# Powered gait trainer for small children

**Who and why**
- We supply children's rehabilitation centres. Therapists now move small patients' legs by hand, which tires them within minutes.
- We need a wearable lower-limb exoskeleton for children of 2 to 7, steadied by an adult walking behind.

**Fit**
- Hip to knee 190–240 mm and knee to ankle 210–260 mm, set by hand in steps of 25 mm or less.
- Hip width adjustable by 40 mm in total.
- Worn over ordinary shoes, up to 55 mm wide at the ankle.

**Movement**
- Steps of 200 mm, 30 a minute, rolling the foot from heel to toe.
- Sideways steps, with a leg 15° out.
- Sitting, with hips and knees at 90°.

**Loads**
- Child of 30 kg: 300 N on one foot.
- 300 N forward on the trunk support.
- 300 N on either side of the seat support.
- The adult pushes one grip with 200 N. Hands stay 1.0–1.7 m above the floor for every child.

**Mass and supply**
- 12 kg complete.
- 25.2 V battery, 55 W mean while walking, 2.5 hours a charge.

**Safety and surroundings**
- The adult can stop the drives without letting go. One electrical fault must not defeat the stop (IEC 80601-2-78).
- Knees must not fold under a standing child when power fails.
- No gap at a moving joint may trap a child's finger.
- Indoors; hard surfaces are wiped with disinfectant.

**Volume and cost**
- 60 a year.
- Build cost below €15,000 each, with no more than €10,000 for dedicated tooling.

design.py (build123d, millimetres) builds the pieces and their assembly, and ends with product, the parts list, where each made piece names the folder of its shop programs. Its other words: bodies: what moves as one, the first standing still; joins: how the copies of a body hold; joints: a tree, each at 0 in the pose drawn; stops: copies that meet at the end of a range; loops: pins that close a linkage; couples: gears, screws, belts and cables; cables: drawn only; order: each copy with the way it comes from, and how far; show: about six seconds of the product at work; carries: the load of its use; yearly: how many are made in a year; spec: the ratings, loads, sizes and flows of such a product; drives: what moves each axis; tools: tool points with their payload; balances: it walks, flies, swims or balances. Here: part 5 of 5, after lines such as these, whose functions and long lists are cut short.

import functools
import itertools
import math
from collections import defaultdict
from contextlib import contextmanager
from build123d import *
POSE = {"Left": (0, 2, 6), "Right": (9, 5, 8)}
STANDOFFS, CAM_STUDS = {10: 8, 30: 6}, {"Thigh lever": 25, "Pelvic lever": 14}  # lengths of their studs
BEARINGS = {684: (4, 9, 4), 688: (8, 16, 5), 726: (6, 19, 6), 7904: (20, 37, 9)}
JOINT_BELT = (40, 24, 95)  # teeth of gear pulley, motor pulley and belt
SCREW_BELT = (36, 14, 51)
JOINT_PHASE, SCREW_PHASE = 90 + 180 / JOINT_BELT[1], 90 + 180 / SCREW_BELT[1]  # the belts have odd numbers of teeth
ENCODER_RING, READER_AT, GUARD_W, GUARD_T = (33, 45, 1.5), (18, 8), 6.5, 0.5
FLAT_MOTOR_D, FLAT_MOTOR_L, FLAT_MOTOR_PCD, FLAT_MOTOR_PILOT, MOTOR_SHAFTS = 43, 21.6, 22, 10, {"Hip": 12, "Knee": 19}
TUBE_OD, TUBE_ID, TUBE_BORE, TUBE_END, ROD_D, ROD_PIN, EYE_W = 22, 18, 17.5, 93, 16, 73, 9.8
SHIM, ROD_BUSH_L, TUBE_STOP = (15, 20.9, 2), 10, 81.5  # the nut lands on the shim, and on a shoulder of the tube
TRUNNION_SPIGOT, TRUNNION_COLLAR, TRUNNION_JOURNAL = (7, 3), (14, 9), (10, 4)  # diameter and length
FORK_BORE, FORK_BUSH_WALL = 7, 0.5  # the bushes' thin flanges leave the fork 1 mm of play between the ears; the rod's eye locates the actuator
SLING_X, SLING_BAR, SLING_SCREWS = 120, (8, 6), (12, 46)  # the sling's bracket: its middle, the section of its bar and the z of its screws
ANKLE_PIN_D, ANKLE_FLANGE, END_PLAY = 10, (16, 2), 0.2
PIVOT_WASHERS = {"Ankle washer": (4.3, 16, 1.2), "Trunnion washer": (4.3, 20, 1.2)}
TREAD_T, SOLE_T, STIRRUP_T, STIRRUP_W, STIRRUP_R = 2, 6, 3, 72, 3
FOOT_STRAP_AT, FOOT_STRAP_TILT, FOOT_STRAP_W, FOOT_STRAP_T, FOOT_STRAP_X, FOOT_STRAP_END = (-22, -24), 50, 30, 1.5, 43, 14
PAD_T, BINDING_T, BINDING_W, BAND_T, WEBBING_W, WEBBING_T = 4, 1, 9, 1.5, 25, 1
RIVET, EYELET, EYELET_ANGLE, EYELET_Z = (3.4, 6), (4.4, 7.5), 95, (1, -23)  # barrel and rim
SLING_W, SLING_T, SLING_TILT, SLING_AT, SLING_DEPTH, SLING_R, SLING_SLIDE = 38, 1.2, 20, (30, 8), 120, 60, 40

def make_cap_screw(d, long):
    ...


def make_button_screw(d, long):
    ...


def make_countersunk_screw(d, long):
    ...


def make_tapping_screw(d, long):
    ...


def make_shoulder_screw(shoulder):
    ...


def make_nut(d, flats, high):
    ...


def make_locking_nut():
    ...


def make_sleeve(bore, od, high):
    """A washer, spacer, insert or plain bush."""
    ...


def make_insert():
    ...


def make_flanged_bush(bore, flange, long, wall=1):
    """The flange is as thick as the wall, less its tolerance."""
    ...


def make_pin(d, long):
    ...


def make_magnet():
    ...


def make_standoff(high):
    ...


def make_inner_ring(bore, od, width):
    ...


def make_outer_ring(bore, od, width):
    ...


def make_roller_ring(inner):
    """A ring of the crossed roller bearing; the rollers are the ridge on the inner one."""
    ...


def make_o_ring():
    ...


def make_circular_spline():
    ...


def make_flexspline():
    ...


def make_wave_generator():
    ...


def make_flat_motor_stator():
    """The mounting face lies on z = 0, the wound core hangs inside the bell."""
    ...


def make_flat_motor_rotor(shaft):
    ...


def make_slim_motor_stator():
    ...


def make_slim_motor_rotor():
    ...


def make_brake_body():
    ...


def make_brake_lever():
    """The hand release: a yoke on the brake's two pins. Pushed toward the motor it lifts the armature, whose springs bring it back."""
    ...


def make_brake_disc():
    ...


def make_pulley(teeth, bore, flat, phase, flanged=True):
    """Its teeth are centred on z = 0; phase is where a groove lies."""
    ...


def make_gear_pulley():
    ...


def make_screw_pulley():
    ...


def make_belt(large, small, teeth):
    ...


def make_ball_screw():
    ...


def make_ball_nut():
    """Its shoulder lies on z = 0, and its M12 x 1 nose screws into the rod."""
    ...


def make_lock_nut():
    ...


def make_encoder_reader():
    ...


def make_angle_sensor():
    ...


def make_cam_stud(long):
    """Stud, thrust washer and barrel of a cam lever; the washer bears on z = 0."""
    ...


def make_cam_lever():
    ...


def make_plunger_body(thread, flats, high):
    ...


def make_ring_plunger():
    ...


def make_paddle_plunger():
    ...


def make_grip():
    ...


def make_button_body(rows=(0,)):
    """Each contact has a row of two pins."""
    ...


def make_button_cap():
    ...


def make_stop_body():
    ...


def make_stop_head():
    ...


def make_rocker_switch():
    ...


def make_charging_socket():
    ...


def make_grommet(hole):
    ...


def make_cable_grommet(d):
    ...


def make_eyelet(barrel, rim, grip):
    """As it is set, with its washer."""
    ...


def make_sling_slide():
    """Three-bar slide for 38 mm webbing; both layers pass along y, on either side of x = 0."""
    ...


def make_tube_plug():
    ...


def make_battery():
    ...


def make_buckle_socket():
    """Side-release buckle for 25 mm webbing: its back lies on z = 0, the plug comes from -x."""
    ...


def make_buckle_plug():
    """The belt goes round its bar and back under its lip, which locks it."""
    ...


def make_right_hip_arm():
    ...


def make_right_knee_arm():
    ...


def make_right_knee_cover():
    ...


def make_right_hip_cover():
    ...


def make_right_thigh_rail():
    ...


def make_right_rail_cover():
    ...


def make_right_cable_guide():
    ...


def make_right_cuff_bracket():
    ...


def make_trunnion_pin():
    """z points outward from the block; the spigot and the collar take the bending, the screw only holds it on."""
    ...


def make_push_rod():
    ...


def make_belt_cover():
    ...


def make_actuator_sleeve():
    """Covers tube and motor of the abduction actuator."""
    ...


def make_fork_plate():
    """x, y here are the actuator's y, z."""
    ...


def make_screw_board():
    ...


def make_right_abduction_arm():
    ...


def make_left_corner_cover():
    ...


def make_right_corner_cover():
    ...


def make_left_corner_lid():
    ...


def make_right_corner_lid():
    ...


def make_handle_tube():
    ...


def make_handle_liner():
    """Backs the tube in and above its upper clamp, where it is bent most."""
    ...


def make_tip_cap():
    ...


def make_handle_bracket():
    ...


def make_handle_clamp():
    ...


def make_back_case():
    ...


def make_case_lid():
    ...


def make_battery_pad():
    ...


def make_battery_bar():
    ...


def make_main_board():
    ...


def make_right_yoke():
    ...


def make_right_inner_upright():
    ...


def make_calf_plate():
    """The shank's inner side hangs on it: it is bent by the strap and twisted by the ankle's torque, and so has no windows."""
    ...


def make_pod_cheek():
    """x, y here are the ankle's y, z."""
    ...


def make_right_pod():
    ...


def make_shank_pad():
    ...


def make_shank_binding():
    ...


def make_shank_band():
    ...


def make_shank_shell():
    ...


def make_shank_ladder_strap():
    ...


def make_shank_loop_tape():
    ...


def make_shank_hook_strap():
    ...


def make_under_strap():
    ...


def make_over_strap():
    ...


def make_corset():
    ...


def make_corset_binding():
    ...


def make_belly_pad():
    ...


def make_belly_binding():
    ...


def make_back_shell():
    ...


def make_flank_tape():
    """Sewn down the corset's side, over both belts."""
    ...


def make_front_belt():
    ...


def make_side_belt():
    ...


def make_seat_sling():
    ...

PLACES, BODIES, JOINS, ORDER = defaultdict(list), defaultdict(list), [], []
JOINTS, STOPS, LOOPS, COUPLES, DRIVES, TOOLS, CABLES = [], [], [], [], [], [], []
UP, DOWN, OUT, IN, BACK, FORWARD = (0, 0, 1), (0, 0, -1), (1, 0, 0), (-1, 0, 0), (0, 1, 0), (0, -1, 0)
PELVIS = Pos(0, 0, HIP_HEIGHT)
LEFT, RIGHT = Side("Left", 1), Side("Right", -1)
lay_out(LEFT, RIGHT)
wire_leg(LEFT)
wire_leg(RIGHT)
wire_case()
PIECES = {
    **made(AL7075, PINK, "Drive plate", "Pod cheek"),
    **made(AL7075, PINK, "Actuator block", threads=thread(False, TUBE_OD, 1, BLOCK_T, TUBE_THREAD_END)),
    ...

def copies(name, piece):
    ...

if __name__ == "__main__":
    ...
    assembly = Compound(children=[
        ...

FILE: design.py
        *copies("Push rod", make_push_rod()),  # Push rod
        *copies("Belt cover", make_belt_cover()),  # Belt cover
        *copies("Trunnion pin", make_trunnion_pin()),  # Trunnion pin
        *copies("Pod cheek", make_pod_cheek()),  # Pod cheek
        *copies("Screw board", make_screw_board()),  # Screw board
        *copies("Under strap", make_under_strap()),  # Under strap
        *copies("Over strap", make_over_strap()),  # Over strap
        *copies("Shank shell", make_shank_shell()),  # Shank shell
        *copies("Calf plate", make_calf_plate()),  # Calf plate
        *copies("Shank pad", make_shank_pad()),  # Shank pad
        *copies("Shank binding", make_shank_binding()),  # Shank binding
        *copies("Shank band", make_shank_band()),  # Shank band
        *copies("Shank ladder strap", make_shank_ladder_strap()),  # Shank ladder strap
        *copies("Shank loop tape", make_shank_loop_tape()),  # Shank loop tape
        *copies("Shank hook strap", make_shank_hook_strap()),  # Shank hook strap
        *copies("Left corner cover", make_left_corner_cover()),  # Left corner cover
        *copies("Actuator sleeve", make_actuator_sleeve()),  # Actuator sleeve
        *copies("Fork plate", make_fork_plate()),  # Fork plate
        *copies("Left corner lid", make_left_corner_lid()),  # Left corner lid
        *copies("Right abduction arm", make_right_abduction_arm()),  # Right abduction arm
        *copies("Right hip arm", make_right_hip_arm()),  # Right hip arm
        *copies("Right hip cover", make_right_hip_cover()),  # Right hip cover
        *copies("Right thigh rail", make_right_thigh_rail()),  # Right thigh rail
        *copies("Right rail cover", make_right_rail_cover()),  # Right rail cover
        *copies("Right knee arm", make_right_knee_arm()),  # Right knee arm
        *copies("Right cable guide", make_right_cable_guide()),  # Right cable guide
        *copies("Right knee cover", make_right_knee_cover()),  # Right knee cover
        *copies("Right cuff bracket", make_right_cuff_bracket()),  # Right cuff bracket
        *copies("Right yoke", make_right_yoke()),  # Right yoke
        *copies("Right inner upright", make_right_inner_upright()),  # Right inner upright
        *copies("Right pod", make_right_pod()),  # Right pod
        *copies("Right corner cover", make_right_corner_cover()),  # Right corner cover
        *copies("Right corner lid", make_right_corner_lid()),  # Right corner lid
        *copies("Handle bracket", make_handle_bracket()),  # Handle bracket
        *copies("Back shell", make_back_shell()),  # Back shell
        *copies("Handle tube", make_handle_tube()),  # Handle tube
        *copies("Handle liner", make_handle_liner()),  # Handle liner
        *copies("Tip cap", make_tip_cap()),  # Tip cap
        *copies("Handle clamp", make_handle_clamp()),  # Handle clamp
        *copies("Back case", make_back_case()),  # Back case
        *copies("Main board", make_main_board()),  # Main board
        *copies("Battery pad", make_battery_pad()),  # Battery pad
        *copies("Battery bar", make_battery_bar()),  # Battery bar
        *copies("Case lid", make_case_lid()),  # Case lid
        *copies("Corset", make_corset()),  # Corset
        *copies("Corset binding", make_corset_binding()),  # Corset binding
        *copies("Seat sling", make_seat_sling()),  # Seat sling
        *copies("Side belt", make_side_belt()),  # Side belt
        *copies("Flank tape", make_flank_tape()),  # Flank tape
        *copies("Front belt", make_front_belt()),  # Front belt
        *copies("Belly binding", make_belly_binding()),  # Belly binding
        *copies("Belly pad", make_belly_pad()),  # Belly pad
        *copies("Dowel pin 6x14", make_pin(6, 14)),  # Dowel pin 6x14
        *copies("Button screw M5x10", make_button_screw(5, 10)),  # Button screw M5x10
        *copies("Cap screw M5x16", make_cap_screw(5, 16)),  # Cap screw M5x16
        *copies("Bearing 7904 outer ring", make_outer_ring(*BEARINGS[7904])),  # Bearing 7904 outer ring
        *copies("Bearing 7904 inner ring", make_inner_ring(*BEARINGS[7904])),  # Bearing 7904 inner ring
        *copies("Button screw M4x10", make_button_screw(4, 10)),  # Button screw M4x10
        *copies("Lock nut", make_lock_nut()),  # Lock nut
        *copies("Magnet", make_magnet()),  # Magnet
        *copies("Cap screw M3x8", make_cap_screw(3, 8)),  # Cap screw M3x8
        *copies("Angle sensor", make_angle_sensor()),  # Angle sensor
        *copies("Cap screw M2.5x6", make_cap_screw(2.5, 6)),  # Cap screw M2.5x6
        *copies("Pelvic lever stud", make_cam_stud(CAM_STUDS["Pelvic lever"])),  # Pelvic lever stud
        *copies("Pelvic lever", make_cam_lever()),  # Pelvic lever
        *copies("Dowel pin 3x10", make_pin(3, 10)),  # Dowel pin 3x10
        *copies("Output bearing outer ring", make_roller_ring(False)),  # Output bearing outer ring
        *copies("Output bearing inner ring", make_roller_ring(True)),  # Output bearing inner ring
        *copies("O-ring", make_o_ring()),  # O-ring
        *copies("Bearing 684 outer ring", make_outer_ring(*BEARINGS[684])),  # Bearing 684 outer ring
        *copies("Bearing 684 inner ring", make_inner_ring(*BEARINGS[684])),  # Bearing 684 inner ring
        *copies("Countersunk screw M4x8", make_countersunk_screw(4, 8)),  # Countersunk screw M4x8
        *copies("Flexspline", make_flexspline()),  # Flexspline
        *copies("Cap screw M4x6", make_cap_screw(4, 6)),  # Cap screw M4x6
        *copies("Wave generator", make_wave_generator()),  # Wave generator
        *copies("Bearing 688 outer ring", make_outer_ring(*BEARINGS[688])),  # Bearing 688 outer ring
        *copies("Bearing 688 inner ring", make_inner_ring(*BEARINGS[688])),  # Bearing 688 inner ring
        *copies("Circular spline", make_circular_spline()),  # Circular spline
        *copies("Countersunk screw M3x6", make_countersunk_screw(3, 6)),  # Countersunk screw M3x6
        *copies("Countersunk screw M3x8", make_countersunk_screw(3, 8)),  # Countersunk screw M3x8
        *copies("Encoder ring", make_sleeve(*ENCODER_RING)),  # Encoder ring
        *copies("Cap screw M3x10", make_cap_screw(3, 10)),  # Cap screw M3x10
        *copies("Hip motor rotor", make_flat_motor_rotor(MOTOR_SHAFTS["Hip"])),  # Hip motor rotor
        *copies("Hip motor stator", make_flat_motor_stator()),  # Hip motor stator
        *copies("Standoff M3x10", make_standoff(10)),  # Standoff M3x10
        *copies("Gear pulley", make_gear_pulley()),  # Gear pulley
        *copies("Joint motor pulley", make_pulley(JOINT_BELT[1], 4.04, 1.52, JOINT_PHASE)),  # Joint motor pulley
        *copies("Joint belt", make_belt(*JOINT_BELT)),  # Joint belt
        *copies("Button screw M3x10", make_button_screw(3, 10)),  # Button screw M3x10
        *copies("Standoff M3x30", make_standoff(30)),  # Standoff M3x30
        *copies("Encoder reader", make_encoder_reader()),  # Encoder reader
        *copies("Button screw M3x6", make_button_screw(3, 6)),  # Button screw M3x6
        *copies("Button screw M3x20", make_button_screw(3, 20)),  # Button screw M3x20
        *copies("Cable grommet", make_cable_grommet(6)),  # Cable grommet
        *copies("Lead grommet", make_cable_grommet(4)),  # Lead grommet
        *copies("Countersunk screw M5x16", make_countersunk_screw(5, 16)),  # Countersunk screw M5x16
        *copies("Countersunk screw M3x10", make_countersunk_screw(3, 10)),  # Countersunk screw M3x10
        *copies("Knee motor rotor", make_flat_motor_rotor(MOTOR_SHAFTS["Knee"])),  # Knee motor rotor
        *copies("Knee motor stator", make_flat_motor_stator()),  # Knee motor stator
        *copies("Brake disc", make_brake_disc()),  # Brake disc
        *copies("Brake body", make_brake_body()),  # Brake body
        *copies("Brake lever", make_brake_lever()),  # Brake lever
        *copies("Tapping screw 2.2x6.5", make_tapping_screw(2.2, 6.5)),  # Tapping screw 2.2x6.5
        *copies("Cap screw M4x20", make_cap_screw(4, 20)),  # Cap screw M4x20
        *copies("Thigh lever stud", make_cam_stud(CAM_STUDS["Thigh lever"])),  # Thigh lever stud
        *copies("Thigh lever", make_cam_lever()),  # Thigh lever
        *copies("Ring plunger body", make_plunger_body(15, 10, 5)),  # Ring plunger body
        *copies("Ring plunger", make_ring_plunger()),  # Ring plunger
        *copies("Insert M4", make_insert()),  # Insert M4
        *copies("Eyelet", make_eyelet(*EYELET, PAD_T)),  # Eyelet
        *copies("Strap rivet", make_eyelet(*RIVET, 2 * WEBBING_T)),  # Strap rivet
        *copies("Tapping screw 2.9x9.5", make_tapping_screw(2.9, 9.5)),  # Tapping screw 2.9x9.5
        *copies("Button screw M4x12", make_button_screw(4, 12)),  # Button screw M4x12
        *copies("Countersunk screw M4x12", make_countersunk_screw(4, 12)),  # Countersunk screw M4x12
        *copies("Ankle bush", make_flanged_bush(ANKLE_PIN_D, 18, 7)),  # Ankle bush
        *copies("Ankle washer", make_sleeve(*PIVOT_WASHERS["Ankle washer"])),  # Ankle washer
        *copies("Trunnion washer", make_sleeve(*PIVOT_WASHERS["Trunnion washer"])),  # Trunnion washer
        *copies("Button screw M4x25", make_button_screw(4, 25)),  # Button screw M4x25
        *copies("Button screw M3x8", make_button_screw(3, 8)),  # Button screw M3x8
        *copies("Bearing 726 outer ring", make_outer_ring(*BEARINGS[726])),  # Bearing 726 outer ring
        *copies("Bearing 726 inner ring", make_inner_ring(*BEARINGS[726])),  # Bearing 726 inner ring
        *copies("Shim ring", make_sleeve(*SHIM)),  # Shim ring
        *copies("Ball screw", make_ball_screw()),  # Ball screw
        *copies("Ball nut", make_ball_nut()),  # Ball nut
        *copies("Eye bush", make_sleeve(6.02, 8, 8)),  # Eye bush
        *copies("Rod bush", make_sleeve(ROD_D + 0.01, TUBE_ID, ROD_BUSH_L)),  # Rod bush
        *copies("Screw pulley", make_screw_pulley()),  # Screw pulley
        *copies("Thin nut M6", make_nut(6, 10, 3)),  # Thin nut M6
        *copies("Screw motor stator", make_slim_motor_stator()),  # Screw motor stator
        *copies("Screw motor rotor", make_slim_motor_rotor()),  # Screw motor rotor
        *copies("Screw motor pulley", make_pulley(SCREW_BELT[1], 3.04, 1.02, SCREW_PHASE)),  # Screw motor pulley
        *copies("Screw belt", make_belt(*SCREW_BELT)),  # Screw belt
        *copies("Dowel pin 6x26", make_pin(6, 26)),  # Dowel pin 6x26
        *copies("Dowel pin 4x10", make_pin(4, 10)),  # Dowel pin 4x10
        *copies("Pivot bush", make_flanged_bush(6, 11, 4.5, FORK_BUSH_WALL)),  # Pivot bush
        *copies("Trunnion bush", make_flanged_bush(TRUNNION_JOURNAL[0], 15, 4)),  # Trunnion bush
        *copies("Tapping screw 2.9x6.5", make_tapping_screw(2.9, 6.5)),  # Tapping screw 2.9x6.5
        *copies("Shoulder screw 6x16", make_shoulder_screw(16)),  # Shoulder screw 6x16
        *copies("Strap spacer", make_sleeve(4.3, 12, FOOT_STRAP_X - STIRRUP_W / 2)),  # Strap spacer
        *copies("Strap washer", make_sleeve(4.3, 12, 1)),  # Strap washer
        *copies("Button screw M4x8", make_button_screw(4, 8)),  # Button screw M4x8
        *copies("Countersunk screw M4x10", make_countersunk_screw(4, 10)),  # Countersunk screw M4x10
        *copies("Paddle plunger body", make_plunger_body(5.5, 10, 2)),  # Paddle plunger body
        *copies("Paddle plunger", make_paddle_plunger()),  # Paddle plunger
        *copies("Button screw M5x20", make_button_screw(5, 20)),  # Button screw M5x20
        *copies("Cap screw M5x20", make_cap_screw(5, 20)),  # Cap screw M5x20
        *copies("Cap screw M3x40", make_cap_screw(3, 40)),  # Cap screw M3x40
        *copies("Shoulder screw 6x40", make_shoulder_screw(40)),  # Shoulder screw 6x40
        *copies("Ear spacer", make_sleeve(5.2, 10, 3)),  # Ear spacer
        *copies("Locking nut M5", make_locking_nut()),  # Locking nut M5
        *copies("Button screw M6x16", make_button_screw(6, 16)),  # Button screw M6x16
        *copies("Grip", make_grip()),  # Grip
        *copies("Tube plug", make_tube_plug()),  # Tube plug
        *copies("Left button body", make_button_body()),  # Left button body
        *copies("Left button", make_button_cap()),  # Left button
        *copies("Right button body", make_button_body((-1.6, 1.6))),  # Right button body
        *copies("Right button", make_button_cap()),  # Right button
        *copies("Battery", make_battery()),  # Battery
        *copies("Emergency stop body", make_stop_body()),  # Emergency stop body
        *copies("Emergency stop head", make_stop_head()),  # Emergency stop head
        *copies("Panel nut M16", make_sleeve(16, 20, 4)),  # Panel nut M16
        *copies("Main switch", make_rocker_switch()),  # Main switch
        *copies("Charging socket", make_charging_socket()),  # Charging socket
        *copies("Panel nut M8", make_nut(8, 13, 4)),  # Panel nut M8
        *copies("Grommet", make_grommet(16)),  # Grommet
        *copies("Buckle plug", make_buckle_plug()),  # Buckle plug
        *copies("Buckle socket", make_buckle_socket()),  # Buckle socket
        *copies("Sling slide", make_sling_slide()),  # Sling slide
    ])


def stride(front, rear):
    def leg(side, hip, knee, ankle):
        abduction, flexion, bend = POSE[side]
        return {f"{side} abduction": -abduction, f"{side} hip": hip - flexion, f"{side} knee": knee - bend, f"{side} ankle": ankle - bend + flexion}
    return [{"move": {**leg(front, 32, 62, 12), **leg(rear, 0, 4, 4)}, "seconds": 0.9}, {"move": {**leg(front, 24, 4, -4), **leg(rear, -12, 10, -8)}, "seconds": 0.8}]


CHILD = 300  # newtons
STAND = {f"{side} {joint}": 0 for side in POSE for joint in ("abduction", "hip", "knee", "ankle")}
product = {
    "name": "Pediatric lower-limb exoskeleton",
    "yearly": 60,
    "pieces": PIECES, "bodies": dict(BODIES), "joins": JOINS, "joints": JOINTS, "stops": STOPS, "loops": LOOPS, "couples": COUPLES,
    "drives": DRIVES, "tools": TOOLS, "order": ORDER,
    "balances": True,
    "cables": CABLES,
    "show": [*stride("Left", "Right"), *stride("Right", "Left"), {"move": STAND, "seconds": 0.7},
             {"move": {"Left abduction": 16, "Right abduction": 4}, "seconds": 1}, {"move": STAND, "seconds": 0.9}],
    "carries": [{"on": ["Seat sling-1"], "newtons": CHILD}],
    "spec": {"grams": 12000, "volts": 25.2, "watts": 55, "run_hours": 2.5,  # the mean while walking
             "loads": [{"on": "Foot plate-1", "newtons": CHILD, "way": DOWN}, {"on": "Grip-1", "newtons": 200, "way": FORWARD},
                       {"on": "Back shell-1", "newtons": CHILD, "way": FORWARD}, {"on": "Sling bracket-1", "newtons": CHILD, "way": DOWN, "at": LEFT.point(PELVIS, (SLING_X, *SLING_AT))}]},
}
